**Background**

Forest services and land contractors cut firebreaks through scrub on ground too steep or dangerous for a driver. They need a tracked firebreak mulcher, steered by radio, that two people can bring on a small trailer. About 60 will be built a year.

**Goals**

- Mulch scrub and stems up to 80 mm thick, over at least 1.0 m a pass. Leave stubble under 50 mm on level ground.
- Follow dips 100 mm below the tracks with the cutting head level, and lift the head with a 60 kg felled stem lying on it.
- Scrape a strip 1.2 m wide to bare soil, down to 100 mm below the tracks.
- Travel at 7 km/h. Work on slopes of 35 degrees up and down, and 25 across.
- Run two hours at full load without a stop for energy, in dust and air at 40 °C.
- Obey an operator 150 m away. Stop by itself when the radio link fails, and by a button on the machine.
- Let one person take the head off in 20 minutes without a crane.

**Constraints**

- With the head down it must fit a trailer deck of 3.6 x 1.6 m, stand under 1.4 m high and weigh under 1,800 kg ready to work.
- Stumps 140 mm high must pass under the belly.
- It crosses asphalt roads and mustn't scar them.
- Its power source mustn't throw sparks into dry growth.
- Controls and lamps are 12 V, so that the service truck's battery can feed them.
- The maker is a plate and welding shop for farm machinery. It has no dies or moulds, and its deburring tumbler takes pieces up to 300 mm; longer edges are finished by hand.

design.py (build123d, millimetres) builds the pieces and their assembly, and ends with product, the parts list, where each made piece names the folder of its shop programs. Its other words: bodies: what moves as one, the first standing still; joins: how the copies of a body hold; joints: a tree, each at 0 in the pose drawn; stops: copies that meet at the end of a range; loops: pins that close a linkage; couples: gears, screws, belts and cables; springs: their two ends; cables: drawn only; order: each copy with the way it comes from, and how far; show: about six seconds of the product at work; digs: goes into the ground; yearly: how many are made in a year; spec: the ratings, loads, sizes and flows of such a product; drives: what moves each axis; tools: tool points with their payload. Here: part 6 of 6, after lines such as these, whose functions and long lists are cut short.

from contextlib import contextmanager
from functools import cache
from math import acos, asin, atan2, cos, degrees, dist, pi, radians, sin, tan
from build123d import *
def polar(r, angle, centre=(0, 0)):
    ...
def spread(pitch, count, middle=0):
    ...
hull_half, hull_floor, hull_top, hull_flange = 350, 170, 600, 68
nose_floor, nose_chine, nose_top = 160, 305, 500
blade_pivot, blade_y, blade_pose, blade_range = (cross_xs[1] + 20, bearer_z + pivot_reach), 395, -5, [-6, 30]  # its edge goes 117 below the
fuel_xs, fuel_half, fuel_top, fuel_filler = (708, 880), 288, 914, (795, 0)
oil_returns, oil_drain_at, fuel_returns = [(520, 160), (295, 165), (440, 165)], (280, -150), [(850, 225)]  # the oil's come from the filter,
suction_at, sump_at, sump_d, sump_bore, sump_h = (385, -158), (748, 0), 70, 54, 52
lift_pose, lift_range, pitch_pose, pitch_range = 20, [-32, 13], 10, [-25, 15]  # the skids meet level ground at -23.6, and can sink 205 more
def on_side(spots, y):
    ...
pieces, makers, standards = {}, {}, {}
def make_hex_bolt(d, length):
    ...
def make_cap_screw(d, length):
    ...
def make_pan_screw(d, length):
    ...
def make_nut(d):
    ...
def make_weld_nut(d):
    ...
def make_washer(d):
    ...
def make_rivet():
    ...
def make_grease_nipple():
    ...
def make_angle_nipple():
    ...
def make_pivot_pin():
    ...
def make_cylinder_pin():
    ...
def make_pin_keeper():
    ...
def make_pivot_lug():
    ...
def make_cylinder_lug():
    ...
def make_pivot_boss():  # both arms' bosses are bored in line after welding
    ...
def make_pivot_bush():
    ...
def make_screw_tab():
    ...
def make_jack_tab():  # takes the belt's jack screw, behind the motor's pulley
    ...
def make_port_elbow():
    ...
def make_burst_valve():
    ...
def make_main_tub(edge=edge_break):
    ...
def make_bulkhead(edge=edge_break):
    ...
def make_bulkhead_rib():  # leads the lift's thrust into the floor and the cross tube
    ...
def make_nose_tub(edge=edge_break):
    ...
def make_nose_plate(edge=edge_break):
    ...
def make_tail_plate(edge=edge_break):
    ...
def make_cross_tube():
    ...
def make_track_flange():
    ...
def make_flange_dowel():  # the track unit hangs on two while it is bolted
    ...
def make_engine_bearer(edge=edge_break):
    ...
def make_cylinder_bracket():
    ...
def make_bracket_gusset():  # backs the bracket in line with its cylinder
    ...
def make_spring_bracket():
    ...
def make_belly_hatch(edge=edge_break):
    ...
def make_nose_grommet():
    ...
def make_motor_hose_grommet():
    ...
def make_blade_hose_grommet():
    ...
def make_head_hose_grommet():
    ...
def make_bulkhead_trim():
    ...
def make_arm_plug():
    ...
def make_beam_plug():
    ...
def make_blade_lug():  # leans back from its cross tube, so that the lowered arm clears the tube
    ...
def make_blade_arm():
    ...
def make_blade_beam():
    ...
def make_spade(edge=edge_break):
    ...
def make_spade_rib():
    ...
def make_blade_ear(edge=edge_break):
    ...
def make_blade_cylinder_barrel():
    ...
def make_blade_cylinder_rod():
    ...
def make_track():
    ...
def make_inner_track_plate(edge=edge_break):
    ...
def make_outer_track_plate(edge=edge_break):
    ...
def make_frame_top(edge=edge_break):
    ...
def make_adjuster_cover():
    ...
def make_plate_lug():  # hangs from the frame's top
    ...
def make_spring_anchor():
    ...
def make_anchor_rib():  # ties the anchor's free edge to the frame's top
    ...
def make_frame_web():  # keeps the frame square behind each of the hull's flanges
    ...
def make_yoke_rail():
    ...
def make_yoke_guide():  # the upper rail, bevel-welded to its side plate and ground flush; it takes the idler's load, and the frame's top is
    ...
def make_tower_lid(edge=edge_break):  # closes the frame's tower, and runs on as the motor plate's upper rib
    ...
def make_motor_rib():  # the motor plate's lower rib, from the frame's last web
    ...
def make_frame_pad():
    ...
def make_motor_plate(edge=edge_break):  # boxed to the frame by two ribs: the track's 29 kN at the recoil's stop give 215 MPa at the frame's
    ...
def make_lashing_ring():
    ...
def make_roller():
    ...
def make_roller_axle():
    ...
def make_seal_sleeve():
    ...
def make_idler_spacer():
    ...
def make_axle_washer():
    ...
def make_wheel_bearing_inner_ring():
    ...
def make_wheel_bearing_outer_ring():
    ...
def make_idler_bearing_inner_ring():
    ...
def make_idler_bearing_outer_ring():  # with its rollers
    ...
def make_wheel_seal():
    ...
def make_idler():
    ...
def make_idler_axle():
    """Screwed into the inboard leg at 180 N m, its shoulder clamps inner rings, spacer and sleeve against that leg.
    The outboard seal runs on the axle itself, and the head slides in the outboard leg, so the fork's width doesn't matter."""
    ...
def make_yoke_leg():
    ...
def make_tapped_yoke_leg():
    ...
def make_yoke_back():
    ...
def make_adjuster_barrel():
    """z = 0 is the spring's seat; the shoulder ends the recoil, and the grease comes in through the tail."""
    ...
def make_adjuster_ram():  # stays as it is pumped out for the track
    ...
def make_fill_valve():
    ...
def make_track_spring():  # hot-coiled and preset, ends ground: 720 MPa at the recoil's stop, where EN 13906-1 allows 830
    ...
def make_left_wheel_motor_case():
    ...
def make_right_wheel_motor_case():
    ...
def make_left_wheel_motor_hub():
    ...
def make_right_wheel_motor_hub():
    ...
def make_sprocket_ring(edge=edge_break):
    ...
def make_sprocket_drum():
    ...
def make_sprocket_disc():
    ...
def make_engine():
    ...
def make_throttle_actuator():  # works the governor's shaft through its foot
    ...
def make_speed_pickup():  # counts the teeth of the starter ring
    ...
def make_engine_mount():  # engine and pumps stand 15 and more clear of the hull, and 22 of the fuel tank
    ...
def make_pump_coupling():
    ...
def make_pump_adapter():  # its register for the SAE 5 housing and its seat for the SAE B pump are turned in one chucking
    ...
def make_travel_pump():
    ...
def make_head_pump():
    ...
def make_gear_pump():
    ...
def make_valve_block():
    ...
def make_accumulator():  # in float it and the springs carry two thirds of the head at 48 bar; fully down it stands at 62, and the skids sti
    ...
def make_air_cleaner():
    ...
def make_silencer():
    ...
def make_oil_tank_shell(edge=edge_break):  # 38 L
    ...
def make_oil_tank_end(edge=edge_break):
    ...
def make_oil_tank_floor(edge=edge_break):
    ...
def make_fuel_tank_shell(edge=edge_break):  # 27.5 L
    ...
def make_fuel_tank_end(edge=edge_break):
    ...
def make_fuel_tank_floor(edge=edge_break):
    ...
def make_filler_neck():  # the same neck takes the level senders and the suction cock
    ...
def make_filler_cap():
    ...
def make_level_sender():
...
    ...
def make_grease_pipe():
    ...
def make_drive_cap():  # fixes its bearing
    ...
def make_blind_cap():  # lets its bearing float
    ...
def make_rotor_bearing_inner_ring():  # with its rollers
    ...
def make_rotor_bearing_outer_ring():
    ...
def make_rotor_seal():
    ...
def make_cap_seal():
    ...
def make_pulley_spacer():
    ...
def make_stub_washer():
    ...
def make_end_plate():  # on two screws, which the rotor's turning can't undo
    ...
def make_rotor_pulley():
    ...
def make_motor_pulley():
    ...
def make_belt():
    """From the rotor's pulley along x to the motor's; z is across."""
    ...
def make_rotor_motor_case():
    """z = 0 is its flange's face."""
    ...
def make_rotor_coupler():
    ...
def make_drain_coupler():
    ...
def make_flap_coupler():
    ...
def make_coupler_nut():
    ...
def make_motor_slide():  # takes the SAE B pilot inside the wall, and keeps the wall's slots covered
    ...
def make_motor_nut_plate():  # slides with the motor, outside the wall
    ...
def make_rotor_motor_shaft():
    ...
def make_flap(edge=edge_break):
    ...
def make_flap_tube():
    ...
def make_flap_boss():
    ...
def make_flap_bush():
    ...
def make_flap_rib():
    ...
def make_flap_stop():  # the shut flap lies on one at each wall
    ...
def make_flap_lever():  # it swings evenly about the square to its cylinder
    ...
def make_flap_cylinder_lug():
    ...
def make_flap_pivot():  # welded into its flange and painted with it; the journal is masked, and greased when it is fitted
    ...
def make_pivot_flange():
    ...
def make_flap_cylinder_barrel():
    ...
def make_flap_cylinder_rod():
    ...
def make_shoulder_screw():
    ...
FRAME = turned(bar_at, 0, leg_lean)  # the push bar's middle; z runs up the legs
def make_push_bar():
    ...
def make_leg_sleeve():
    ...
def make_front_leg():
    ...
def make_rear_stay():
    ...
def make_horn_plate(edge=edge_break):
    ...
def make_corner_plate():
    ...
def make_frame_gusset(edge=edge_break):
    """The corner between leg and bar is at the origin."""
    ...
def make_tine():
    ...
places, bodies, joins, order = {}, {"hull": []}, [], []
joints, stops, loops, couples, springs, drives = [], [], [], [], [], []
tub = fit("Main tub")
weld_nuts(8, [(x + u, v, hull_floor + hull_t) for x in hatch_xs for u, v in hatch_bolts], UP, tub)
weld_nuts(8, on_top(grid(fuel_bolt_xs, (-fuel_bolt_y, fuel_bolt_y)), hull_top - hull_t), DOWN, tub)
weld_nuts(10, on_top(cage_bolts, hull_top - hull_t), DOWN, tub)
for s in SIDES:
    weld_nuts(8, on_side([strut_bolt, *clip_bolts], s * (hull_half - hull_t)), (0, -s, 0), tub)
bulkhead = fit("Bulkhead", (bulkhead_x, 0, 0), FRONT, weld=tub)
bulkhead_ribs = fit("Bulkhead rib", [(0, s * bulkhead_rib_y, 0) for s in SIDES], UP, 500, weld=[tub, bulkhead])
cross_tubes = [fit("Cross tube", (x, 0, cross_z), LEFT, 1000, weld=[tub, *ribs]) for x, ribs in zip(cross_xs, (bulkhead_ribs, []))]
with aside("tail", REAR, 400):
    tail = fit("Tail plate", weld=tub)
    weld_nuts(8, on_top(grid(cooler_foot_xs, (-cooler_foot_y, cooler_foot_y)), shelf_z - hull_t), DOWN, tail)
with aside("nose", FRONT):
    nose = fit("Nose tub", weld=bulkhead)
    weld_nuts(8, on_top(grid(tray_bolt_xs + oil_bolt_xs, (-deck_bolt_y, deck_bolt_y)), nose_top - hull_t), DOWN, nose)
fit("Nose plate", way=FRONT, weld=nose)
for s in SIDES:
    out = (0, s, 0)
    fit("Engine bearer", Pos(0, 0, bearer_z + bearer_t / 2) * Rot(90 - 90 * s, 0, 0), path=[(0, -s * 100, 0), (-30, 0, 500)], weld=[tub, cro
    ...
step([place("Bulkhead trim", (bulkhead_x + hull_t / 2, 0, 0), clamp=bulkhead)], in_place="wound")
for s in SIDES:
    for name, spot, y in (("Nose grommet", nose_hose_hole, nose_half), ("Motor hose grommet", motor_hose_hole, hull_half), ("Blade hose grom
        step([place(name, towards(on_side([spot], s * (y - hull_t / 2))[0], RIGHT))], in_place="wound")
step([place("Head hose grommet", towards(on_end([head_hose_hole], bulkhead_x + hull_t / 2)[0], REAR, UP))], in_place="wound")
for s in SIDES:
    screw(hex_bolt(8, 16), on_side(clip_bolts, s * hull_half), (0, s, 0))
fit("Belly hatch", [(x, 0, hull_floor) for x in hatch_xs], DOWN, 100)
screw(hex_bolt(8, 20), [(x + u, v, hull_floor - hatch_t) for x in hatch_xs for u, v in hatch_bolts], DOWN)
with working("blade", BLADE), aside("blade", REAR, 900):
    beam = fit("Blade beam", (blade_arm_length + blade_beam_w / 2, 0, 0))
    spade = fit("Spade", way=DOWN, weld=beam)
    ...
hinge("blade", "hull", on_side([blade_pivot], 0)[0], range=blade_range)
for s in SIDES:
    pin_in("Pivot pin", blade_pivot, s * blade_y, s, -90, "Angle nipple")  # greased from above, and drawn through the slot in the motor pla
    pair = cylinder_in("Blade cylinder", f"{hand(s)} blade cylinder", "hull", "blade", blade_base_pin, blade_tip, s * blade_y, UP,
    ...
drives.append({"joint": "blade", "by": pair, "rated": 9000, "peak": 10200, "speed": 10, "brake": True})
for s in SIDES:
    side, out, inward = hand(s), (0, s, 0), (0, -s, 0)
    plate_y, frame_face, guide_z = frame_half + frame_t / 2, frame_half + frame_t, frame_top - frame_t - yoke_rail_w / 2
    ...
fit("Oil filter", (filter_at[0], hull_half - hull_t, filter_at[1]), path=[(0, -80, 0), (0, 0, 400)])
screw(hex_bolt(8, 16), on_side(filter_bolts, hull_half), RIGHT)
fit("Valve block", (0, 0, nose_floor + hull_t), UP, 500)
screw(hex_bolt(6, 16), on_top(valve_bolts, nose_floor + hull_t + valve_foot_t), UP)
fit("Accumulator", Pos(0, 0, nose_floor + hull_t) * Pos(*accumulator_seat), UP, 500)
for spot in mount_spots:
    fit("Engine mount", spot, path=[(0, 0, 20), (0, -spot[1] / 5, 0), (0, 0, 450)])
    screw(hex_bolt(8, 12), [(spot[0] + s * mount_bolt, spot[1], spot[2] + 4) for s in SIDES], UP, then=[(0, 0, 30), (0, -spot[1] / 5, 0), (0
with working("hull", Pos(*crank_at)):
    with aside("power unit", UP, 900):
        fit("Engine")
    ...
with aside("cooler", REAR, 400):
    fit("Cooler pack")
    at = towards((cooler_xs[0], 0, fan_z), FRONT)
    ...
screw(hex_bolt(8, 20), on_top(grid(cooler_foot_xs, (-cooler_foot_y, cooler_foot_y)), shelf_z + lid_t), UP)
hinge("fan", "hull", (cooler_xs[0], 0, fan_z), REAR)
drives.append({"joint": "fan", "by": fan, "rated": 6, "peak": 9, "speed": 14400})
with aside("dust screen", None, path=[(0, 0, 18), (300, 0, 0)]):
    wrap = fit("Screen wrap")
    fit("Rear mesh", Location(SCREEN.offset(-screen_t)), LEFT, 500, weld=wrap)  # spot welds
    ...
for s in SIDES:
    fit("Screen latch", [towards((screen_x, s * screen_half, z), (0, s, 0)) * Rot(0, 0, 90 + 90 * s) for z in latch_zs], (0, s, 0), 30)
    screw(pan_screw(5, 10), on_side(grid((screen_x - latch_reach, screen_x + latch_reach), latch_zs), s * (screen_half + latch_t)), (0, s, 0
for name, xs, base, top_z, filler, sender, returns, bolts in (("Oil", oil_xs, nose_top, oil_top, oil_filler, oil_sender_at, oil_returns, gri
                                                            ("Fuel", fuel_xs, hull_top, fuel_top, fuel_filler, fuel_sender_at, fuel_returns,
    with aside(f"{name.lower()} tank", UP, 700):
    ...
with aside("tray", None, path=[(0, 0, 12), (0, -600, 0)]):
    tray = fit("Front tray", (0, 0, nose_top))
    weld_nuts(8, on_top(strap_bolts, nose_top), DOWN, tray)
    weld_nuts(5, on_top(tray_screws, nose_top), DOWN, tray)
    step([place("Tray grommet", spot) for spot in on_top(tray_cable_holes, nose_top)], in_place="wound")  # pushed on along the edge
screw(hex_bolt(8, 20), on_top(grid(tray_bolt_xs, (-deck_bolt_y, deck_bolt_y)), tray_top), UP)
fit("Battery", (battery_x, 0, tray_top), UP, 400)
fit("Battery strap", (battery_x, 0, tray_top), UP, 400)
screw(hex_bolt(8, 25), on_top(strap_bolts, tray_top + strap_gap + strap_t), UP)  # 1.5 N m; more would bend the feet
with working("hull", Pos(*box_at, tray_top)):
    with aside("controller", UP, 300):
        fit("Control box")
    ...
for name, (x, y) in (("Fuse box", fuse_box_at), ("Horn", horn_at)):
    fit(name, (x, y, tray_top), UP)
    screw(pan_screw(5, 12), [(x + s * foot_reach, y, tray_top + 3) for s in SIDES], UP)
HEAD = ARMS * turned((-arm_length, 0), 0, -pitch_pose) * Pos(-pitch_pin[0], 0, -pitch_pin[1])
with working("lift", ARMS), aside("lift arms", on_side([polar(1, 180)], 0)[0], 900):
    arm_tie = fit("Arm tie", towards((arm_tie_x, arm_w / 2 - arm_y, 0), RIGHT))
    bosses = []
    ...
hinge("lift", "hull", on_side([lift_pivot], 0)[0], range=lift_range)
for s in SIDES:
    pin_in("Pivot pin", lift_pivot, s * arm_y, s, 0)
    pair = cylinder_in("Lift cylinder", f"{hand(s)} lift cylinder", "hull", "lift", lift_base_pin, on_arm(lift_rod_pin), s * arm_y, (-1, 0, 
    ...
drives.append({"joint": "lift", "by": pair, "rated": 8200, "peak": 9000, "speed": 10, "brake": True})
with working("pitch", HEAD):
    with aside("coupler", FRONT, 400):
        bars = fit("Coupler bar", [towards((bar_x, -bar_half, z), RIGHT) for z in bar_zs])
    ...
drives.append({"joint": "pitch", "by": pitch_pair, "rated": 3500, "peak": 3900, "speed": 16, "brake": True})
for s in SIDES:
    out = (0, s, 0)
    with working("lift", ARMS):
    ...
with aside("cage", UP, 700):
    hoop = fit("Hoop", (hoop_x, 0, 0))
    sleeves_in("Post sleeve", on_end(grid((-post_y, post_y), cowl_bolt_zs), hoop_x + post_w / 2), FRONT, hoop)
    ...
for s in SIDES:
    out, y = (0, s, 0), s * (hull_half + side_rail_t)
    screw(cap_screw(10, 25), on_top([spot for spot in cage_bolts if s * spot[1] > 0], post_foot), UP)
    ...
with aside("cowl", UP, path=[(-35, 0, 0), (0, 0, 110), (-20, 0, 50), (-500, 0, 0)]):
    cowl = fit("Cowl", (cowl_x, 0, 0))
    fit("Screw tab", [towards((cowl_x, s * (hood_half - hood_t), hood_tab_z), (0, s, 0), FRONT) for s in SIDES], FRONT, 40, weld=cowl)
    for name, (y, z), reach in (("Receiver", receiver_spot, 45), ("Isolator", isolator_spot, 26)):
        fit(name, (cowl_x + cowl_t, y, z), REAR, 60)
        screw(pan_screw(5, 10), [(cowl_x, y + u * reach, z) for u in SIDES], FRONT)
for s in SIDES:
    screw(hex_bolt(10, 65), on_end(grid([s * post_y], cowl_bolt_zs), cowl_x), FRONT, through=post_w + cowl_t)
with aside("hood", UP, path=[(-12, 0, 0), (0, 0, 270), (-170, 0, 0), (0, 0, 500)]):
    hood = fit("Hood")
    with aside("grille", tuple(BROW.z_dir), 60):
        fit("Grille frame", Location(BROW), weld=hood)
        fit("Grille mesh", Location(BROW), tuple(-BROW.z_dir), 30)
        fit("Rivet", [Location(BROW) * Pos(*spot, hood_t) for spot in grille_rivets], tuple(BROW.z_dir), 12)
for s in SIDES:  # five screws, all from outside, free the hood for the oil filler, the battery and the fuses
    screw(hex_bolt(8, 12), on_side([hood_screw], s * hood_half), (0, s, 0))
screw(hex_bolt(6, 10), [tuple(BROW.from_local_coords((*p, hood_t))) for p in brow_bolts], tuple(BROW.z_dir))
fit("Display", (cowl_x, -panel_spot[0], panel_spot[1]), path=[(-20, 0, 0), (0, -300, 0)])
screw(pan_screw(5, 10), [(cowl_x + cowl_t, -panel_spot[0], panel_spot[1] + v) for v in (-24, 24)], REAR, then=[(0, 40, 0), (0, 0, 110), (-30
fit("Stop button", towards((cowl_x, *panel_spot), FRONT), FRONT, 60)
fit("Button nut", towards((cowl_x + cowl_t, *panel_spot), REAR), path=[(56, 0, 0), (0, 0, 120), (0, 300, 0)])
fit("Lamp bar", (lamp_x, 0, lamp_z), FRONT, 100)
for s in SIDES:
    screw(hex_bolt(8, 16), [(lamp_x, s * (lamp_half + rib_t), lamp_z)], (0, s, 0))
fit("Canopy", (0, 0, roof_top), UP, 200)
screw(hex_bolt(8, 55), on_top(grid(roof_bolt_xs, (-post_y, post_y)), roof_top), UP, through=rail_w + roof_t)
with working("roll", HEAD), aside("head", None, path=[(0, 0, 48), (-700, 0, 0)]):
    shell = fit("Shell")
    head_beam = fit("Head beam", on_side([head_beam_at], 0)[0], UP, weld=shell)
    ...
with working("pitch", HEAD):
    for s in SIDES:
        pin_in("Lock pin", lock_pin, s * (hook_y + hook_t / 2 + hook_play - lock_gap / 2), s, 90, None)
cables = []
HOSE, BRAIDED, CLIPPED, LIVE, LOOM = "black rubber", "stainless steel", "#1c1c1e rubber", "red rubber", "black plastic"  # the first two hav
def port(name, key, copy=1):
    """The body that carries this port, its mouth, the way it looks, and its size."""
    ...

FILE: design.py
def cable(finish, start, end, leads, *corners):
    """Runs straight through the fitting at each port and on for its lead, and rounds every corner; a corner lies on the hull unless it names a body."""
    (first, mouth, out, d), (last, far_mouth, into, e) = port(*start), port(*end)
    fitting = {HOSE: 2.3, BRAIDED: 2.3, CLIPPED: 0.5}.get(finish, 0) * min(d, e)
    a, b = mouth + out * fitting, far_mouth + into * fitting
    owners = [first, first, *(corner[3] if len(corner) > 3 else "hull" for corner in corners), last, last]
    points = [a, a + out * leads[0], *(Vector(corner[:3]) for corner in corners), b + into * leads[1], b]
    legs = [q - p for p, q in zip(points, points[1:])]
    turns = [0] + [tan(radians(u.get_angle(v)) / 2) for u, v in zip(legs, legs[1:])] + [0]
    fits = [0.98 * leg.length / max(s + t, 0.001) for leg, s, t in zip(legs, turns, turns[1:])]
    through = [(first, mouth, out)]
    for k in range(1, len(points) - 1):
        radius, u, v = min(fits[k - 1], fits[k], 400), legs[k - 1].normalized(), legs[k].normalized()
        entry, leave = points[k] - u * turns[k] * radius, points[k] + v * turns[k] * radius
        through += [(owners[k], entry, u)] * ((entry - through[-1][1]).length > 10)
        if turns[k] > 0.4:
            through.append((owners[k], points[k] + (v - u).normalized() * radius * ((1 + turns[k] ** 2) ** 0.5 - 1), (u + v).normalized()))
        through += [(owners[k], leave, v)] * ((leave - far_mouth).length > 10)
    cables.append({"d": min(d, e), "finish": finish, "through": [[body, [round(v, 1) for v in p], [round(v, 3) for v in way]] for body, p, way in through + [(last, far_mouth, -into)]]})


arch_at, arch_r, arch_y, arch_angles, hose_sleeve_d = (160, 670), 315, 405, spread(24, 5, 80), 64


def over_arm(y, out):
    """The corners of a hose's arch over the right arm, from its place in the bundle."""
    return [(*corner, "lift") for corner in on_side([polar(arch_r + out, angle, arch_at) for angle in arch_angles], arch_y + y)]


def sleeve_over(corners):
    """A woven sleeve keeps the bundle together, and brush off it."""
    legs = [(Vector(a[:3]), Vector(b[:3])) for a, b in zip(corners, corners[1:])]
    cables.append({"d": hose_sleeve_d, "finish": "#2a2a30 plastic", "through": [["lift", [round(v, 1) for v in (a + b) / 2], [round(v, 3) for v in (b - a).normalized()]] for a, b in legs]})


# Hoses are the compact kind of ISO 18752, which bends to half the radius of EN 853; by outside diameter:
#   24: bore 16, 280 bar, bends to 100; 21: bore 12, 350 bar, bends to 90; 16: bore 10, 210 bar, bends to 65; 14, 12 and 10: bores 8, 6 and 5, 210 bar, bend to 55, 50 and 45
# Closed circuits: the head's pump to the rotor's motor, and the tandem pump to the wheel motors
# The arch over the right arm leaves 1230 and more from the bulkhead to the motor's couplers, which are 1170 away with the head fully down and tipped
sleeve_over(over_arm(0, 0))
cable(HOSE, ("Head pump", "A"), ("Rotor coupler", "hose", 2), (45, 65), (614, 130, 409), (657, 284, 444), (546, 341, 512), *over_arm(9, -15))
cable(HOSE, ("Head pump", "B"), ("Rotor coupler", "hose", 1), (73, 71), (638, 111, 424), (687, 313, 455), (548, 322, 549), *over_arm(9, 15))
cable(HOSE, ("Head pump", "drain"), ("Drain coupler", "hose"), (149, 168), (670, 144, 426), (722, 296, 516), (535, 302, 556), *over_arm(-14, -17))
cable(HOSE, ("Travel pump", "left A"), ("Left wheel motor case", "A"), (132, 121), (1023, -254, 350))
cable(HOSE, ("Travel pump", "left B"), ("Left wheel motor case", "B"), (133, 121), (862, -269, 393))
cable(HOSE, ("Travel pump", "right A"), ("Right wheel motor case", "A"), (113, 146), (921, 240, 378))
cable(HOSE, ("Travel pump", "right B"), ("Right wheel motor case", "B"), (132, 120), (861, 269, 393))

# The charge pump feeds all three circuits; what they leak or flush runs through the pumps' cases to the tank
cable(HOSE, ("Travel pump", "charge"), ("Head pump", "charge"), (72, 71))
cable(HOSE, ("Travel pump", "case"), ("Head pump", "case"), (59, 87))
cable(HOSE, ("Head pump", "tank"), ("Check valve", "hose", 2), (98, 3), (297, 167, 231))
cable(HOSE, ("Travel pump", "left drain"), ("Left wheel motor case", "drain"), (47, 54), (939, -258, 417))
cable(HOSE, ("Travel pump", "right drain"), ("Right wheel motor case", "drain"), (49, 50), (960, 258, 416))

# Cooling and fuel
cable(CLIPPED, ("Engine", "hot"), ("Cooler pack", "hot"), (142, 18))
cable(CLIPPED, ("Cooler pack", "cold"), ("Engine", "cold"), (34, 34))
cable(HOSE, ("Check valve", "hose", 4), ("Engine", "return"), (18, 101), (913, 251, 383), (960, 328, 548))
cable(CLIPPED, ("Fuel cock", "hose"), ("Engine", "fuel"), (70, 80), (888, 168, 587), (1026, 182, 649), (1185, 204, 718))

# Open circuit: tank, gear pump, valve block, cooler, filter, tank; the suction hoses, bore 19, draw at 1.2 m a second
# The fan's hoses and the return, bore 12, run at 2.9 m a second and lose 1.3 bar behind the fan; its shaft seal sees only the 0.3 bar of its own drain
cable(CLIPPED, ("Suction cock", "front"), ("Gear pump", "suction"), (32, 49))
cable(CLIPPED, ("Suction cock", "rear"), ("Travel pump", "suction"), (22, 22))
cable(HOSE, ("Gear pump", "P"), ("Valve block", "P"), (76, 39), (64, -150, 300), (304, -62, 280))
cable(HOSE, ("Valve block", "T"), ("Cooler pack", "oil in"), (149, 86), (584, -94, 298), (806, -200, 334), (961, -187, 350), (1149, -177, 338))
cable(HOSE, ("Cooler pack", "oil out"), ("Oil filter", "in"), (121, 143), (1402, 288, 756), (1554, 292, 752))
cable(HOSE, ("Oil filter", "out"), ("Check valve", "hose", 1), (50, 89), (1101, 308, 504), (831, 255, 484), (769, 188, 371), (705, 129, 286))

# Cylinders, fan and brakes; the flap's hoses part at two couplers in the head's tower
cable(HOSE, ("Valve block", "lift left A"), ("Burst valve", "hose", 5), (75, 76), (108, -81, 439), (255, -164, 438), (345, -209, 439))
cable(HOSE, ("Valve block", "lift left B"), ("Burst valve", "hose", 6), (90, 237), (249, -119, 426), (279, -188, 414), (272, -284, 509))
cable(HOSE, ("Valve block", "pitch left A"), ("Burst valve", "hose", 1), (184, 136), (269, -96, 448), (375, -273, 406), (525, -156, 311))
cable(HOSE, ("Valve block", "pitch left B"), ("Burst valve", "hose", 2), (97, 293), (244, -118, 443), (316, -245, 467), (554, -211, 442), (570, -384, 465))
cable(BRAIDED, ("Valve block", "blade left A"), ("Port elbow", "hose", 1), (73, 116), (278, -117, 341), (455, -161, 340), (679, -182, 417), (752, -379, 500))
cable(BRAIDED, ("Valve block", "blade left B"), ("Port elbow", "hose", 2), (80, 202), (282, -89, 334), (489, -143, 330), (647, -173, 441), (759, -417, 518), (993, -382, 651, "left blade cylinder"))
cable(HOSE, ("Valve block", "lift right A"), ("Burst valve", "hose", 7), (69, 140), (227, 102, 443), (310, 143, 463), (413, 215, 456))
cable(HOSE, ("Valve block", "lift right B"), ("Burst valve", "hose", 8), (145, 75), (204, 136, 441), (280, 172, 414), (330, 312, 577))
cable(HOSE, ("Valve block", "pitch right A"), ("Burst valve", "hose", 3), (129, 206), (226, 54, 441), (432, 249, 447), (477, 234, 358))
cable(HOSE, ("Valve block", "pitch right B"), ("Burst valve", "hose", 4), (170, 210), (115, 108, 476), (421, 252, 447), (617, 259, 426), (503, 303, 547))
cable(BRAIDED, ("Valve block", "blade right A"), ("Port elbow", "hose", 3), (101, 125), (392, 134, 319), (527, 133, 352), (644, 198, 470), (730, 361, 481))
cable(BRAIDED, ("Valve block", "blade right B"), ("Port elbow", "hose", 4), (108, 235), (298, 92, 332), (506, 124, 346), (617, 166, 473), (745, 404, 510), (1059, 406, 645, "right blade cylinder"))
cable(HOSE, ("Valve block", "flap right A"), ("Flap coupler", "hose", 1), (80, 107), (315, 141, 414), (496, 124, 442), (652, 184, 517), (681, 328, 539), (543, 309, 575), *over_arm(-14, 17), (-184, 379, 891, "roll"))
cable(HOSE, ("Valve block", "flap right B"), ("Flap coupler", "hose", 2), (116, 73), (288, 161, 419), (533, 122, 469), (667, 130, 516), (675, 325, 557), (517, 284, 576), *over_arm(-20, 0), (-192, 348, 884, "roll"))
cable(HOSE, ("Flap coupler", "tail", 1), ("Flap cylinder barrel", "B"), (23, 166), (-538, 51, 891, "roll"))
cable(HOSE, ("Flap coupler", "tail", 2), ("Flap cylinder barrel", "A"), (252, 60))
cable(HOSE, ("Valve block", "fan A"), ("Fan shroud", "A"), (104, 80), (556, -134, 294), (716, -177, 311), (922, -265, 493), (1196, -252, 629))
cable(HOSE, ("Valve block", "fan B"), ("Fan shroud", "B"), (259, 84), (559, 66, 318), (790, 236, 322), (1008, 175, 382), (1214, 177, 430), (1376, 183, 424))
cable(HOSE, ("Fan shroud", "drain"), ("Check valve", "hose", 3), (48, 192), (1351, 209, 642), (1250, 227, 553), (1105, 228, 444), (806, 201, 452), (683, 186, 392), (624, 179, 351))
cable(HOSE, ("Valve block", "left brake"), ("Left wheel motor case", "brake"), (13, 63), (581, -169, 297), (833, -240, 364))
cable(HOSE, ("Valve block", "right brake"), ("Right wheel motor case", "brake"), (225, 71), (616, 144, 330), (779, 222, 343))

# Supply: one 12 V rail, 14.4 V while it charges, from the 60 Ah battery and the 40 A alternator, through the isolator; the engine block and the fuse box's earth bar return to the minus post.
#   starter, 180 A, and alternator: 35 mm2 from the isolator, its solenoid by the starter relay
#   fuse box, 10 mm2 from the isolator's 50 A tap: coils 25 A (draw 20.8 A at the most), logic 3 A, lamp bar 5 A (draws 3 A), horn 5 A (draws 3 A), glow plugs 30 A and starter solenoid 15 A; the last four by its relays
#   controller: a 5 V regulator feeds its processor, CAN and senders; the coils' rail runs through two stop relays of 30 A in series, and a shunt
#   stop relays: held in through the stop button and the receiver's stop contacts, and by the processor; when either drops, the pumps centre, the brakes close and the fuel is cut
#   every coil is switched on its high side and returns to earth; the processor drops the relays if the rail's current isn't what it asked for
#   gland 1, both supplies, 4 mm2 for the coils, and the four relay coils of the fuse box; gland 2, CAN and the stop circuit to receiver, display and stop button
#   gland 3, the valve block: eight cylinder coils, float, brake release and fan reverse, 1.8 A each
#   gland 4, four travel coils, the head pump's coil and the fuel solenoid, 1.44 A each, and the throttle actuator, 2.4 A; inputs of engine speed, rotor pressure, oil pressure, coolant temperature and both tank levels
# The drives' ratings don't come at once: the engine's 35.3 kW go to the rotor first. The rotor's pressure slows the travel, and when the engine's speed sags the processor de-strokes the travel pumps and then the head's.
cable(LIVE, ("Battery", "plus"), ("Isolator", "battery"), (78, 36), (234, -206, 751), (677, -200, 661))
cable(LIVE, ("Isolator", "starter"), ("Engine", "starter"), (61, 34), (645, -141, 573))
cable(LOOM, ("Battery", "minus"), ("Engine", "earth"), (63, 44), (203, -234, 794), (609, -241, 562), (810, -274, 425))
cable(LIVE, ("Isolator", "fuses"), ("Fuse box", "supply"), (52, 12), (631, -202, 665))
cable(LOOM, ("Battery", "earth"), ("Fuse box", "earth"), (77, 15), (104, -122, 720))
cable(LOOM, ("Fuse box", "engine"), ("Engine", "relays"), (370, 36))
cable(LOOM, ("Controller board", "supply"), ("Fuse box", "controller"), (21, 49), (-65, -129, 540), (-65, -147, 540))
cable(LOOM, ("Controller board", "link"), ("Receiver", "controller"), (22, 34), (-25, -134, 540), (-22, -165, 540), (24, -170, 486), (549, -94, 424), (612, -91, 440))
cable(LOOM, ("Receiver", "display"), ("Display", "plug"), (70, 52))
cable(LOOM, ("Receiver", "stop"), ("Stop button", "plug"), (139, 46))
cable(LOOM, ("Controller board", "valves"), ("Valve block", "coils"), (21, 21), (-65, 129, 540), (-65, 148, 540), (84, 247, 524))
cable(LOOM, ("Controller board", "pumps"), ("Head pump", "loom"), (21, 162), (-25, 129, 540), (-25, 157, 540), (107, 167, 424))
cable(LOOM, ("Controller board", "senders"), ("Cable gland", "inside", 4), (26, 24))  # these cores leave the pumps' loom inside the box
cable(LOOM, ("Head pump", "coil"), ("Travel pump", "coils"), (3, 7))
cable(LOOM, ("Travel pump", "loom"), ("Engine", "loom"), (45, 212))
cable(LOOM, ("Fuse box", "lamp"), ("Lamp bar", "plug"), (31, 41), (654, -212, 677), (681, -169, 780))
cable(LOOM, ("Fuse box", "horn"), ("Horn", "plug"), (56, 21), (4, 9, 755))
cable(LOOM, ("Engine", "governor"), ("Throttle actuator", "plug"), (39, 34), (967, 255, 463))
cable(LOOM, ("Engine", "pickup"), ("Speed pickup", "plug"), (11, 58))
cable(LOOM, ("Engine", "level"), ("Level sender", "plug", 2), (67, 21), (909, 274, 706), (906, 282, 722), (877, 364, 944))
cable(LOOM, ("Head pump", "level"), ("Level sender", "plug", 1), (37, 67), (334, -135, 460), (574, -109, 464), (613, -118, 522), (603, -117, 787))


if __name__ == "__main__":
    assembly = Compound(children=[
        *[place * make_main_tub() for place in places["Main tub"]],  # Main tub
        *[place * make_weld_nut(8) for place in places["Weld nut M8"]],  # Weld nut M8
        *[place * make_weld_nut(10) for place in places["Weld nut M10"]],  # Weld nut M10
        *[place * make_bulkhead() for place in places["Bulkhead"]],  # Bulkhead
        *[place * make_bulkhead_rib() for place in places["Bulkhead rib"]],  # Bulkhead rib
        *[place * make_cross_tube() for place in places["Cross tube"]],  # Cross tube
        *[place * make_tail_plate() for place in places["Tail plate"]],  # Tail plate
        *[place * make_nose_tub() for place in places["Nose tub"]],  # Nose tub
        *[place * make_nose_plate() for place in places["Nose plate"]],  # Nose plate
        *[place * make_engine_bearer() for place in places["Engine bearer"]],  # Engine bearer
        *[place * make_track_flange() for place in places["Track flange"]],  # Track flange
        *[place * make_flange_dowel() for place in places["Flange dowel"]],  # Flange dowel
        *[place * make_pivot_lug() for place in places["Pivot lug"]],  # Pivot lug
        *[place * make_cylinder_lug() for place in places["Cylinder lug"]],  # Cylinder lug
        *[place * make_blade_lug() for place in places["Blade lug"]],  # Blade lug
        *[place * make_cylinder_bracket() for place in places["Cylinder bracket"]],  # Cylinder bracket
        *[place * make_bracket_gusset() for place in places["Bracket gusset"]],  # Bracket gusset
        *[place * make_spring_bracket() for place in places["Spring bracket"]],  # Spring bracket
        *[place * make_bulkhead_trim() for place in places["Bulkhead trim"]],  # Bulkhead trim
        *[place * make_nose_grommet() for place in places["Nose grommet"]],  # Nose grommet
        *[place * make_motor_hose_grommet() for place in places["Motor hose grommet"]],  # Motor hose grommet
        *[place * make_blade_hose_grommet() for place in places["Blade hose grommet"]],  # Blade hose grommet
        *[place * make_head_hose_grommet() for place in places["Head hose grommet"]],  # Head hose grommet
        *[place * make_hex_bolt(8, 16) for place in places["Bolt M8x16"]],  # Bolt M8x16
        *[place * make_belly_hatch() for place in places["Belly hatch"]],  # Belly hatch
        *[place * make_hex_bolt(8, 20) for place in places["Bolt M8x20"]],  # Bolt M8x20
        *[place * make_blade_beam() for place in places["Blade beam"]],  # Blade beam
        *[place * make_spade() for place in places["Spade"]],  # Spade
        *[place * make_spade_rib() for place in places["Spade rib"]],  # Spade rib
        *[place * make_blade_arm() for place in places["Blade arm"]],  # Blade arm
        *[place * make_pivot_boss() for place in places["Pivot boss"]],  # Pivot boss
        *[place * make_blade_ear() for place in places["Blade ear"]],  # Blade ear
        *[place * make_pivot_bush() for place in places["Pivot bush"]],  # Pivot bush
        *[place * make_arm_plug() for place in places["Arm plug"]],  # Arm plug
        *[place * make_beam_plug() for place in places["Beam plug"]],  # Beam plug
        *[place * make_pivot_pin() for place in places["Pivot pin"]],  # Pivot pin
        *[place * make_pin_keeper() for place in places["Pin keeper"]],  # Pin keeper
        *[place * make_angle_nipple() for place in places["Angle nipple"]],  # Angle nipple
        *[place * make_blade_cylinder_barrel() for place in places["Blade cylinder barrel"]],  # Blade cylinder barrel
        *[place * make_blade_cylinder_rod() for place in places["Blade cylinder rod"]],  # Blade cylinder rod
        *[place * make_port_elbow() for place in places["Port elbow"]],  # Port elbow
        *[place * make_cylinder_pin() for place in places["Cylinder pin"]],  # Cylinder pin
        *[place * make_grease_nipple() for place in places["Grease nipple"]],  # Grease nipple
        *[place * make_inner_track_plate() for place in places["Inner track plate"]],  # Inner track plate
        *[place * make_frame_top() for place in places["Frame top"]],  # Frame top
        *[place * make_frame_web() for place in places["Frame web"]],  # Frame web
        *[place * make_spring_anchor() for place in places["Spring anchor"]],  # Spring anchor
        *[place * make_anchor_rib() for place in places["Anchor rib"]],  # Anchor rib
        *[place * make_yoke_rail() for place in places["Yoke rail"]],  # Yoke rail
        *[place * make_yoke_guide() for place in places["Yoke guide"]],  # Yoke guide
        *[place * make_plate_lug() for place in places["Plate lug"]],  # Plate lug
        *[place * make_frame_pad() for place in places["Frame pad"]],  # Frame pad
        *[place * make_motor_plate() for place in places["Motor plate"]],  # Motor plate
        *[place * make_motor_rib() for place in places["Motor rib"]],  # Motor rib
        *[place * make_tower_lid() for place in places["Tower lid"]],  # Tower lid
        *[place * make_roller() for place in places["Roller"]],  # Roller
        *[place * make_roller_axle() for place in places["Roller axle"]],  # Roller axle
        *[place * make_wheel_bearing_inner_ring() for place in places["Wheel bearing inner ring"]],  # Wheel bearing inner ring
        *[place * make_wheel_bearing_outer_ring() for place in places["Wheel bearing outer ring"]],  # Wheel bearing outer ring
        *[place * make_wheel_seal() for place in places["Wheel seal"]],  # Wheel seal
        *[place * make_seal_sleeve() for place in places["Seal sleeve"]],  # Seal sleeve
        *[place * make_axle_washer() for place in places["Axle washer"]],  # Axle washer
        *[place * make_hex_bolt(12, 30) for place in places["Bolt M12x30"]],  # Bolt M12x30
        *[place * make_left_wheel_motor_case() for place in places["Left wheel motor case"]],  # Left wheel motor case
        *[place * make_left_wheel_motor_hub() for place in places["Left wheel motor hub"]],  # Left wheel motor hub
        *[place * make_cap_screw(12, 30) for place in places["Cap screw M12x30"]],  # Cap screw M12x30
        *[place * make_sprocket_ring() for place in places["Sprocket ring"]],  # Sprocket ring
        *[place * make_sprocket_drum() for place in places["Sprocket drum"]],  # Sprocket drum
        *[place * make_sprocket_disc() for place in places["Sprocket disc"]],  # Sprocket disc
        *[place * make_hex_bolt(12, 25) for place in places["Bolt M12x25"]],  # Bolt M12x25
        *[place * make_washer(12) for place in places["Washer M12"]],  # Washer M12
        *[place * make_hex_bolt(12, 40) for place in places["Bolt M12x40"]],  # Bolt M12x40
        *[place * make_yoke_back() for place in places["Yoke back"]],  # Yoke back
        *[place * make_tapped_yoke_leg() for place in places["Tapped yoke leg"]],  # Tapped yoke leg
        *[place * make_yoke_leg() for place in places["Yoke leg"]],  # Yoke leg
        *[place * make_idler() for place in places["Idler"]],  # Idler
        *[place * make_idler_spacer() for place in places["Idler spacer"]],  # Idler spacer
        *[place * make_idler_bearing_inner_ring() for place in places["Idler bearing inner ring"]],  # Idler bearing inner ring
        *[place * make_idler_bearing_outer_ring() for place in places["Idler bearing outer ring"]],  # Idler bearing outer ring
        *[place * make_idler_axle() for place in places["Idler axle"]],  # Idler axle
        *[place * make_adjuster_barrel() for place in places["Adjuster barrel"]],  # Adjuster barrel
        *[place * make_adjuster_ram() for place in places["Adjuster ram"]],  # Adjuster ram
        *[place * make_track_spring() for place in places["Track spring"]],  # Track spring
        *[place * make_nut(24) for place in places["Nut M24"]],  # Nut M24
        *[place * make_fill_valve() for place in places["Fill valve"]],  # Fill valve
        *[place * make_outer_track_plate() for place in places["Outer track plate"]],  # Outer track plate
        *[place * make_lashing_ring() for place in places["Lashing ring"]],  # Lashing ring
        *[place * make_hex_bolt(10, 20) for place in places["Bolt M10x20"]],  # Bolt M10x20
        *[place * make_adjuster_cover() for place in places["Adjuster cover"]],  # Adjuster cover
        *[place * make_track() for place in places["Track"]],  # Track
        *[place * make_right_wheel_motor_case() for place in places["Right wheel motor case"]],  # Right wheel motor case
        *[place * make_right_wheel_motor_hub() for place in places["Right wheel motor hub"]],  # Right wheel motor hub
        *[place * make_oil_filter() for place in places["Oil filter"]],  # Oil filter
        *[place * make_valve_block() for place in places["Valve block"]],  # Valve block
        *[place * make_hex_bolt(6, 16) for place in places["Bolt M6x16"]],  # Bolt M6x16
        *[place * make_accumulator() for place in places["Accumulator"]],  # Accumulator
        *[place * make_engine_mount() for place in places["Engine mount"]],  # Engine mount
        *[place * make_hex_bolt(8, 12) for place in places["Bolt M8x12"]],  # Bolt M8x12
        *[place * make_engine() for place in places["Engine"]],  # Engine
        *[place * make_throttle_actuator() for place in places["Throttle actuator"]],  # Throttle actuator
        *[place * make_speed_pickup() for place in places["Speed pickup"]],  # Speed pickup
        *[place * make_pump_coupling() for place in places["Pump coupling"]],  # Pump coupling
        *[place * make_hex_bolt(10, 25) for place in places["Bolt M10x25"]],  # Bolt M10x25
        *[place * make_pump_adapter() for place in places["Pump adapter"]],  # Pump adapter
        *[place * make_travel_pump() for place in places["Travel pump"]],  # Travel pump
        *[place * make_head_pump() for place in places["Head pump"]],  # Head pump
        *[place * make_gear_pump() for place in places["Gear pump"]],  # Gear pump
        *[place * make_cap_screw(10, 30) for place in places["Cap screw M10x30"]],  # Cap screw M10x30
        *[place * make_silencer() for place in places["Silencer"]],  # Silencer
        *[place * make_air_cleaner() for place in places["Air cleaner"]],  # Air cleaner
        *[place * make_cooler_pack() for place in places["Cooler pack"]],  # Cooler pack
        *[place * make_fan_shroud() for place in places["Fan shroud"]],  # Fan shroud
        *[place * make_fan_wheel() for place in places["Fan wheel"]],  # Fan wheel
        *[place * make_cooler_spacer() for place in places["Cooler spacer"]],  # Cooler spacer
        *[place * make_cooler_post() for place in places["Cooler post"]],  # Cooler post
        *[place * make_weld_nut(5) for place in places["Weld nut M5"]],  # Weld nut M5
        *[place * make_cap_screw(5, 8) for place in places["Cap screw M5x8"]],  # Cap screw M5x8
        *[place * make_screen_wrap() for place in places["Screen wrap"]],  # Screen wrap
        *[place * make_rear_mesh() for place in places["Rear mesh"]],  # Rear mesh
        *[place * make_top_mesh() for place in places["Top mesh"]],  # Top mesh
        *[place * make_screen_handle() for place in places["Screen handle"]],  # Screen handle
        *[place * make_pan_screw(5, 10) for place in places["Pan screw M5x10"]],  # Pan screw M5x10
        *[place * make_screen_side() for place in places["Screen side"]],  # Screen side
        *[place * make_screen_hook() for place in places["Screen hook"]],  # Screen hook
        *[place * make_side_mesh() for place in places["Side mesh"]],  # Side mesh
        *[place * make_rivet() for place in places["Rivet"]],  # Rivet
        *[place * make_screen_latch() for place in places["Screen latch"]],  # Screen latch
        *[place * make_oil_tank_floor() for place in places["Oil tank floor"]],  # Oil tank floor
        *[place * make_hose_spigot() for place in places["Hose spigot"]],  # Hose spigot
        *[place * make_oil_tank_shell() for place in places["Oil tank shell"]],  # Oil tank shell
        *[place * make_oil_tank_end() for place in places["Oil tank end"]],  # Oil tank end
        *[place * make_filler_neck() for place in places["Filler neck"]],  # Filler neck
        *[place * make_lid_ring() for place in places["Lid ring"]],  # Lid ring
        *[place * make_suction_cock() for place in places["Suction cock"]],  # Suction cock
        *[place * make_drain_cap() for place in places["Drain cap"]],  # Drain cap
        *[place * make_lid_gasket() for place in places["Lid gasket"]],  # Lid gasket
        *[place * make_tank_lid() for place in places["Tank lid"]],  # Tank lid
        *[place * make_check_valve() for place in places["Check valve"]],  # Check valve
        *[place * make_filler_cap() for place in places["Filler cap"]],  # Filler cap
        *[place * make_level_sender() for place in places["Level sender"]],  # Level sender
        *[place * make_fuel_tank_floor() for place in places["Fuel tank floor"]],  # Fuel tank floor
        *[place * make_fuel_tank_shell() for place in places["Fuel tank shell"]],  # Fuel tank shell
        *[place * make_fuel_tank_end() for place in places["Fuel tank end"]],  # Fuel tank end
        *[place * make_fuel_sump() for place in places["Fuel sump"]],  # Fuel sump
        *[place * make_sump_plug() for place in places["Sump plug"]],  # Sump plug
        *[place * make_fuel_cock() for place in places["Fuel cock"]],  # Fuel cock
        *[place * make_front_tray() for place in places["Front tray"]],  # Front tray
        *[place * make_tray_grommet() for place in places["Tray grommet"]],  # Tray grommet
        *[place * make_battery() for place in places["Battery"]],  # Battery
        *[place * make_battery_strap() for place in places["Battery strap"]],  # Battery strap
        *[place * make_hex_bolt(8, 25) for place in places["Bolt M8x25"]],  # Bolt M8x25
        *[place * make_control_box() for place in places["Control box"]],  # Control box
        *[place * make_controller_board() for place in places["Controller board"]],  # Controller board
        *[place * make_pan_screw(3, 8) for place in places["Pan screw M3x8"]],  # Pan screw M3x8

        *[place * make_cable_gland() for place in places["Cable gland"]],  # Cable gland
        *[place * make_control_box_lid() for place in places["Control box lid"]],  # Control box lid
        *[place * make_pan_screw(5, 12) for place in places["Pan screw M5x12"]],  # Pan screw M5x12
        *[place * make_pan_screw(5, 16) for place in places["Pan screw M5x16"]],  # Pan screw M5x16
        *[place * make_fuse_box() for place in places["Fuse box"]],  # Fuse box
        *[place * make_horn() for place in places["Horn"]],  # Horn
        *[place * make_arm_tie() for place in places["Arm tie"]],  # Arm tie
        *[place * make_lift_arm() for place in places["Lift arm"]],  # Lift arm
        *[place * make_arm_lug() for place in places["Arm lug"]],  # Arm lug
        *[place * make_hex_bolt(12, 140) for place in places["Bolt M12x140"]],  # Bolt M12x140
        *[place * make_pitch_cylinder_barrel() for place in places["Pitch cylinder barrel"]],  # Pitch cylinder barrel
        *[place * make_pitch_cylinder_rod() for place in places["Pitch cylinder rod"]],  # Pitch cylinder rod
        *[place * make_burst_valve() for place in places["Burst valve"]],  # Burst valve
        *[place * make_cylinder_guard() for place in places["Cylinder guard"]],  # Cylinder guard
        *[place * make_lift_cylinder_barrel() for place in places["Lift cylinder barrel"]],  # Lift cylinder barrel
        *[place * make_lift_cylinder_rod() for place in places["Lift cylinder rod"]],  # Lift cylinder rod
        *[place * make_coupler_bar() for place in places["Coupler bar"]],  # Coupler bar
        *[place * make_lock_plate() for place in places["Lock plate"]],  # Lock plate
        *[place * make_coupler_cheek() for place in places["Coupler cheek"]],  # Coupler cheek
        *[place * make_bar_plug() for place in places["Bar plug"]],  # Bar plug
        *[place * make_chain_sleeve() for place in places["Chain sleeve"]],  # Chain sleeve
        *[place * make_float_chain() for place in places["Float chain"]],  # Float chain
        *[place * make_nut(12) for place in places["Nut M12"]],  # Nut M12
        *[place * make_float_spring() for place in places["Float spring"]],  # Float spring
        *[place * make_hoop() for place in places["Hoop"]],  # Hoop
        *[place * make_post_sleeve() for place in places["Post sleeve"]],  # Post sleeve
        *[place * make_lamp_lug() for place in places["Lamp lug"]],  # Lamp lug
        *[place * make_roof_tie() for place in places["Roof tie"]],  # Roof tie
        *[place * make_roof_rail() for place in places["Roof rail"]],  # Roof rail
        *[place * make_rear_post() for place in places["Rear post"]],  # Rear post
        *[place * make_hoop_ear() for place in places["Hoop ear"]],  # Hoop ear
        *[place * make_hex_bolt(10, 65) for place in places["Bolt M10x65"]],  # Bolt M10x65
        *[place * make_nut(10) for place in places["Nut M10"]],  # Nut M10
        *[place * make_rail_sleeve() for place in places["Rail sleeve"]],  # Rail sleeve
        *[place * make_roof_brace() for place in places["Roof brace"]],  # Roof brace
        *[place * make_post_foot() for place in places["Post foot"]],  # Post foot
        *[place * make_rail_plug() for place in places["Rail plug"]],  # Rail plug
        *[place * make_cap_screw(10, 25) for place in places["Cap screw M10x25"]],  # Cap screw M10x25
        *[place * make_side_rail() for place in places["Side rail"]],  # Side rail
        *[place * make_hex_bolt(10, 70) for place in places["Bolt M10x70"]],  # Bolt M10x70
        *[place * make_cowl() for place in places["Cowl"]],  # Cowl
        *[place * make_screw_tab() for place in places["Screw tab"]],  # Screw tab
        *[place * make_receiver() for place in places["Receiver"]],  # Receiver
        *[place * make_isolator() for place in places["Isolator"]],  # Isolator
        *[place * make_hood() for place in places["Hood"]],  # Hood
        *[place * make_grille_frame() for place in places["Grille frame"]],  # Grille frame
        *[place * make_grille_mesh() for place in places["Grille mesh"]],  # Grille mesh
        *[place * make_hex_bolt(6, 10) for place in places["Bolt M6x10"]],  # Bolt M6x10
        *[place * make_display() for place in places["Display"]],  # Display
        *[place * make_stop_button() for place in places["Stop button"]],  # Stop button
        *[place * make_button_nut() for place in places["Button nut"]],  # Button nut
        *[place * make_lamp_bar() for place in places["Lamp bar"]],  # Lamp bar
        *[place * make_canopy() for place in places["Canopy"]],  # Canopy
        *[place * make_hex_bolt(8, 55) for place in places["Bolt M8x55"]],  # Bolt M8x55
        *[place * make_nut(8) for place in places["Nut M8"]],  # Nut M8
        *[place * make_shell() for place in places["Shell"]],  # Shell
        *[place * make_head_beam() for place in places["Head beam"]],  # Head beam
        *[place * make_tower_back() for place in places["Tower back"]],  # Tower back
        *[place * make_tower_rib() for place in places["Tower rib"]],  # Tower rib
        *[place * make_tower_front() for place in places["Tower front"]],  # Tower front
        *[place * make_roll_boss() for place in places["Roll boss"]],  # Roll boss
        *[place * make_flap_cylinder_lug() for place in places["Flap cylinder lug"]],  # Flap cylinder lug
        *[place * make_spring_lug() for place in places["Spring lug"]],  # Spring lug
        *[place * make_left_wall() for place in places["Left wall"]],  # Left wall
        *[place * make_left_ledge() for place in places["Left ledge"]],  # Left ledge
        *[place * make_chamber_rim() for place in places["Chamber rim"]],  # Chamber rim
        *[place * make_frame_lug() for place in places["Frame lug"]],  # Frame lug
        *[place * make_nose_gusset() for place in places["Nose gusset"]],  # Nose gusset
        *[place * make_right_wall() for place in places["Right wall"]],  # Right wall
        *[place * make_right_ledge() for place in places["Right ledge"]],  # Right ledge
        *[place * make_jack_tab() for place in places["Jack tab"]],  # Jack tab
        *[place * make_roll_bush() for place in places["Roll bush"]],  # Roll bush
        *[place * make_wrap_guard() for place in places["Wrap guard"]],  # Wrap guard
        *[place * make_washer(8) for place in places["Washer M8"]],  # Washer M8
        *[place * make_wear_liner() for place in places["Wear liner"]],  # Wear liner
        *[place * make_hex_bolt(6, 12) for place in places["Bolt M6x12"]],  # Bolt M6x12
        *[place * make_counter_knife() for place in places["Counter-knife"]],  # Counter-knife
        *[place * make_hex_bolt(12, 20) for place in places["Bolt M12x20"]],  # Bolt M12x20
        *[place * make_rotor_tube() for place in places["Rotor tube"]],  # Rotor tube
        *[place * make_crescent() for place in places["Crescent"]],  # Crescent
        *[place * make_tooth_holder() for place in places["Tooth holder"]],  # Tooth holder
        *[place * make_crescent_bridge() for place in places["Crescent bridge"]],  # Crescent bridge
        *[place * make_rotor_end() for place in places["Rotor end"]],  # Rotor end
        *[place * make_rotor_disc() for place in places["Rotor disc"]],  # Rotor disc
        *[place * make_tooth() for place in places["Tooth"]],  # Tooth
        *[place * make_cap_screw(16, 70) for place in places["Cap screw M16x70"]],  # Cap screw M16x70
        *[place * make_idle_stub() for place in places["Idle stub"]],  # Idle stub
        *[place * make_bearing_housing() for place in places["Bearing housing"]],  # Bearing housing
        *[place * make_rotor_seal() for place in places["Rotor seal"]],  # Rotor seal
        *[place * make_washer(10) for place in places["Washer M10"]],  # Washer M10
        *[place * make_grease_pipe() for place in places["Grease pipe"]],  # Grease pipe
        *[place * make_rotor_bearing_inner_ring() for place in places["Rotor bearing inner ring"]],  # Rotor bearing inner ring
        *[place * make_rotor_bearing_outer_ring() for place in places["Rotor bearing outer ring"]],  # Rotor bearing outer ring
        *[place * make_end_plate() for place in places["End plate"]],  # End plate
        *[place * make_blind_cap() for place in places["Blind cap"]],  # Blind cap
        *[place * make_drive_stub() for place in places["Drive stub"]],  # Drive stub
        *[place * make_pulley_spacer() for place in places["Pulley spacer"]],  # Pulley spacer
        *[place * make_drive_cap() for place in places["Drive cap"]],  # Drive cap
        *[place * make_cap_seal() for place in places["Cap seal"]],  # Cap seal
        *[place * make_rotor_key() for place in places["Rotor key"]],  # Rotor key
        *[place * make_rotor_pulley() for place in places["Rotor pulley"]],  # Rotor pulley
        *[place * make_stub_washer() for place in places["Stub washer"]],  # Stub washer
        *[place * make_rotor_motor_case() for place in places["Rotor motor case"]],  # Rotor motor case
        *[place * make_rotor_motor_shaft() for place in places["Rotor motor shaft"]],  # Rotor motor shaft
        *[place * make_motor_slide() for place in places["Motor slide"]],  # Motor slide
        *[place * make_motor_nut_plate() for place in places["Motor nut plate"]],  # Motor nut plate
        *[place * make_hex_bolt(12, 55) for place in places["Bolt M12x55"]],  # Bolt M12x55
        *[place * make_rotor_coupler() for place in places["Rotor coupler"]],  # Rotor coupler
        *[place * make_drain_coupler() for place in places["Drain coupler"]],  # Drain coupler
        *[place * make_hex_bolt(8, 70) for place in places["Bolt M8x70"]],  # Bolt M8x70
        *[place * make_motor_pulley() for place in places["Motor pulley"]],  # Motor pulley
        *[place * make_belt() for place in places["Belt"]],  # Belt
        *[place * make_skid_cheek() for place in places["Skid cheek"]],  # Skid cheek
        *[place * make_skid_sole() for place in places["Skid sole"]],  # Skid sole
        *[place * make_skid_rib() for place in places["Skid rib"]],  # Skid rib
        *[place * make_hex_bolt(10, 16) for place in places["Bolt M10x16"]],  # Bolt M10x16
        *[place * make_drive_cover() for place in places["Drive cover"]],  # Drive cover
        *[place * make_curtain_chain() for place in places["Curtain chain"]],  # Curtain chain
        *[place * make_chain_rod() for place in places["Chain rod"]],  # Chain rod
        *[place * make_spring_pin() for place in places["Spring pin"]],  # Spring pin
        *[place * make_flap_stop() for place in places["Flap stop"]],  # Flap stop
        *[place * make_flap_tube() for place in places["Flap tube"]],  # Flap tube
        *[place * make_flap_lever() for place in places["Flap lever"]],  # Flap lever
        *[place * make_flap_rib() for place in places["Flap rib"]],  # Flap rib
        *[place * make_flap_boss() for place in places["Flap boss"]],  # Flap boss
        *[place * make_flap() for place in places["Flap"]],  # Flap
        *[place * make_flap_bush() for place in places["Flap bush"]],  # Flap bush
        *[place * make_pivot_flange() for place in places["Pivot flange"]],  # Pivot flange
        *[place * make_flap_pivot() for place in places["Flap pivot"]],  # Flap pivot
        *[place * make_flap_cylinder_barrel() for place in places["Flap cylinder barrel"]],  # Flap cylinder barrel
        *[place * make_flap_cylinder_rod() for place in places["Flap cylinder rod"]],  # Flap cylinder rod
        *[place * make_shoulder_screw() for place in places["Shoulder screw"]],  # Shoulder screw
        *[place * make_flap_coupler() for place in places["Flap coupler"]],  # Flap coupler
        *[place * make_coupler_nut() for place in places["Coupler nut"]],  # Coupler nut
        *[place * make_hitch_plate() for place in places["Hitch plate"]],  # Hitch plate
        *[place * make_roll_stub() for place in places["Roll stub"]],  # Roll stub
        *[place * make_hitch_hook() for place in places["Hitch hook"]],  # Hitch hook
        *[place * make_hitch_rib() for place in places["Hitch rib"]],  # Hitch rib
        *[place * make_hitch_back() for place in places["Hitch back"]],  # Hitch back
        *[place * make_roll_washer() for place in places["Roll washer"]],  # Roll washer
        *[place * make_hex_bolt(16, 35) for place in places["Bolt M16x35"]],  # Bolt M16x35
        *[place * make_left_roll_spring() for place in places["Left roll spring"]],  # Left roll spring
        *[place * make_right_roll_spring() for place in places["Right roll spring"]],  # Right roll spring
        *[place * make_top_guard() for place in places["Top guard"]],  # Top guard
        *[place * make_push_bar() for place in places["Push bar"]],  # Push bar
        *[place * make_tine() for place in places["Tine"]],  # Tine
        *[place * make_front_leg() for place in places["Front leg"]],  # Front leg
        *[place * make_frame_gusset() for place in places["Frame gusset"]],  # Frame gusset
        *[place * make_leg_sleeve() for place in places["Leg sleeve"]],  # Leg sleeve
        *[place * make_horn_plate() for place in places["Horn plate"]],  # Horn plate
        *[place * make_corner_plate() for place in places["Corner plate"]],  # Corner plate
        *[place * make_rear_stay() for place in places["Rear stay"]],  # Rear stay
        *[place * make_hex_bolt(16, 90) for place in places["Bolt M16x90"]],  # Bolt M16x90
        *[place * make_nut(16) for place in places["Nut M16"]],  # Nut M16
        *[place * make_lock_pin() for place in places["Lock pin"]],  # Lock pin
    ])

rated = {drive["joint"]: drive["rated"] for drive in drives}

product = {
    "name": "Tracked firebreak mulcher",
    "yearly": 60,
    "pieces": pieces,
    "bodies": bodies,
    "joins": joins,
    "joints": joints,
    "stops": stops,
    "loops": loops,
    "couples": couples,
    "springs": springs,
    "drives": drives,
    "cables": cables,
    "order": order,
    "tools": [{"on": "Push bar-1", "at": [round(v) for v in (HEAD * FRAME).position], "payload_kg": 60}],  # a felled stem lying on the push bar
    "digs": ["Spade-1"],
    "show": [
        {"move": {"lift": -23, "pitch": -7, "flap": 55, "rotor": 360, "fan": 360}, "seconds": 1.5},
        {"move": {"left sprocket": -400, "right sprocket": -400, "rotor": 1800, "fan": 1440, "flap": 10}, "seconds": 2, "steady": True},
        {"move": {"left sprocket": -560, "right sprocket": -240, "lift": -12, "pitch": -18, "roll": 4, "rotor": 2520, "fan": 2160}, "seconds": 1.2},
        {"move": {"lift": 8, "pitch": 0, "roll": 0, "flap": 0, "blade": 27, "rotor": 2880, "fan": 2520}, "seconds": 1.8},
    ],
    "spec": {
        "grams": 1360000, "size": [None, 1430, None], "volts": 12,
        "work": [{"drive": name, "by": "fluid", "out": name, "travel": high - low, "rated": 1000 * rated[name]} for name, (low, high) in (("lift", lift_range), ("pitch", pitch_range), ("blade", blade_range))],
        "flows": [{"of": "diesel", "bar": 0.1, "in": [*fuel_filler, fuel_top], "out": [sump_at[0], sump_d / 2 + 45, hull_top - sump_outlet[2]], "bore": 6},
                  {"of": "hydraulic oil", "bar": 0.1, "in": [*oil_returns[0], nose_top - 15], "out": [suction_at[0] - 28, suction_at[1], nose_top - suction_ports["front"][0][2]], "bore": 8}],
    },
}
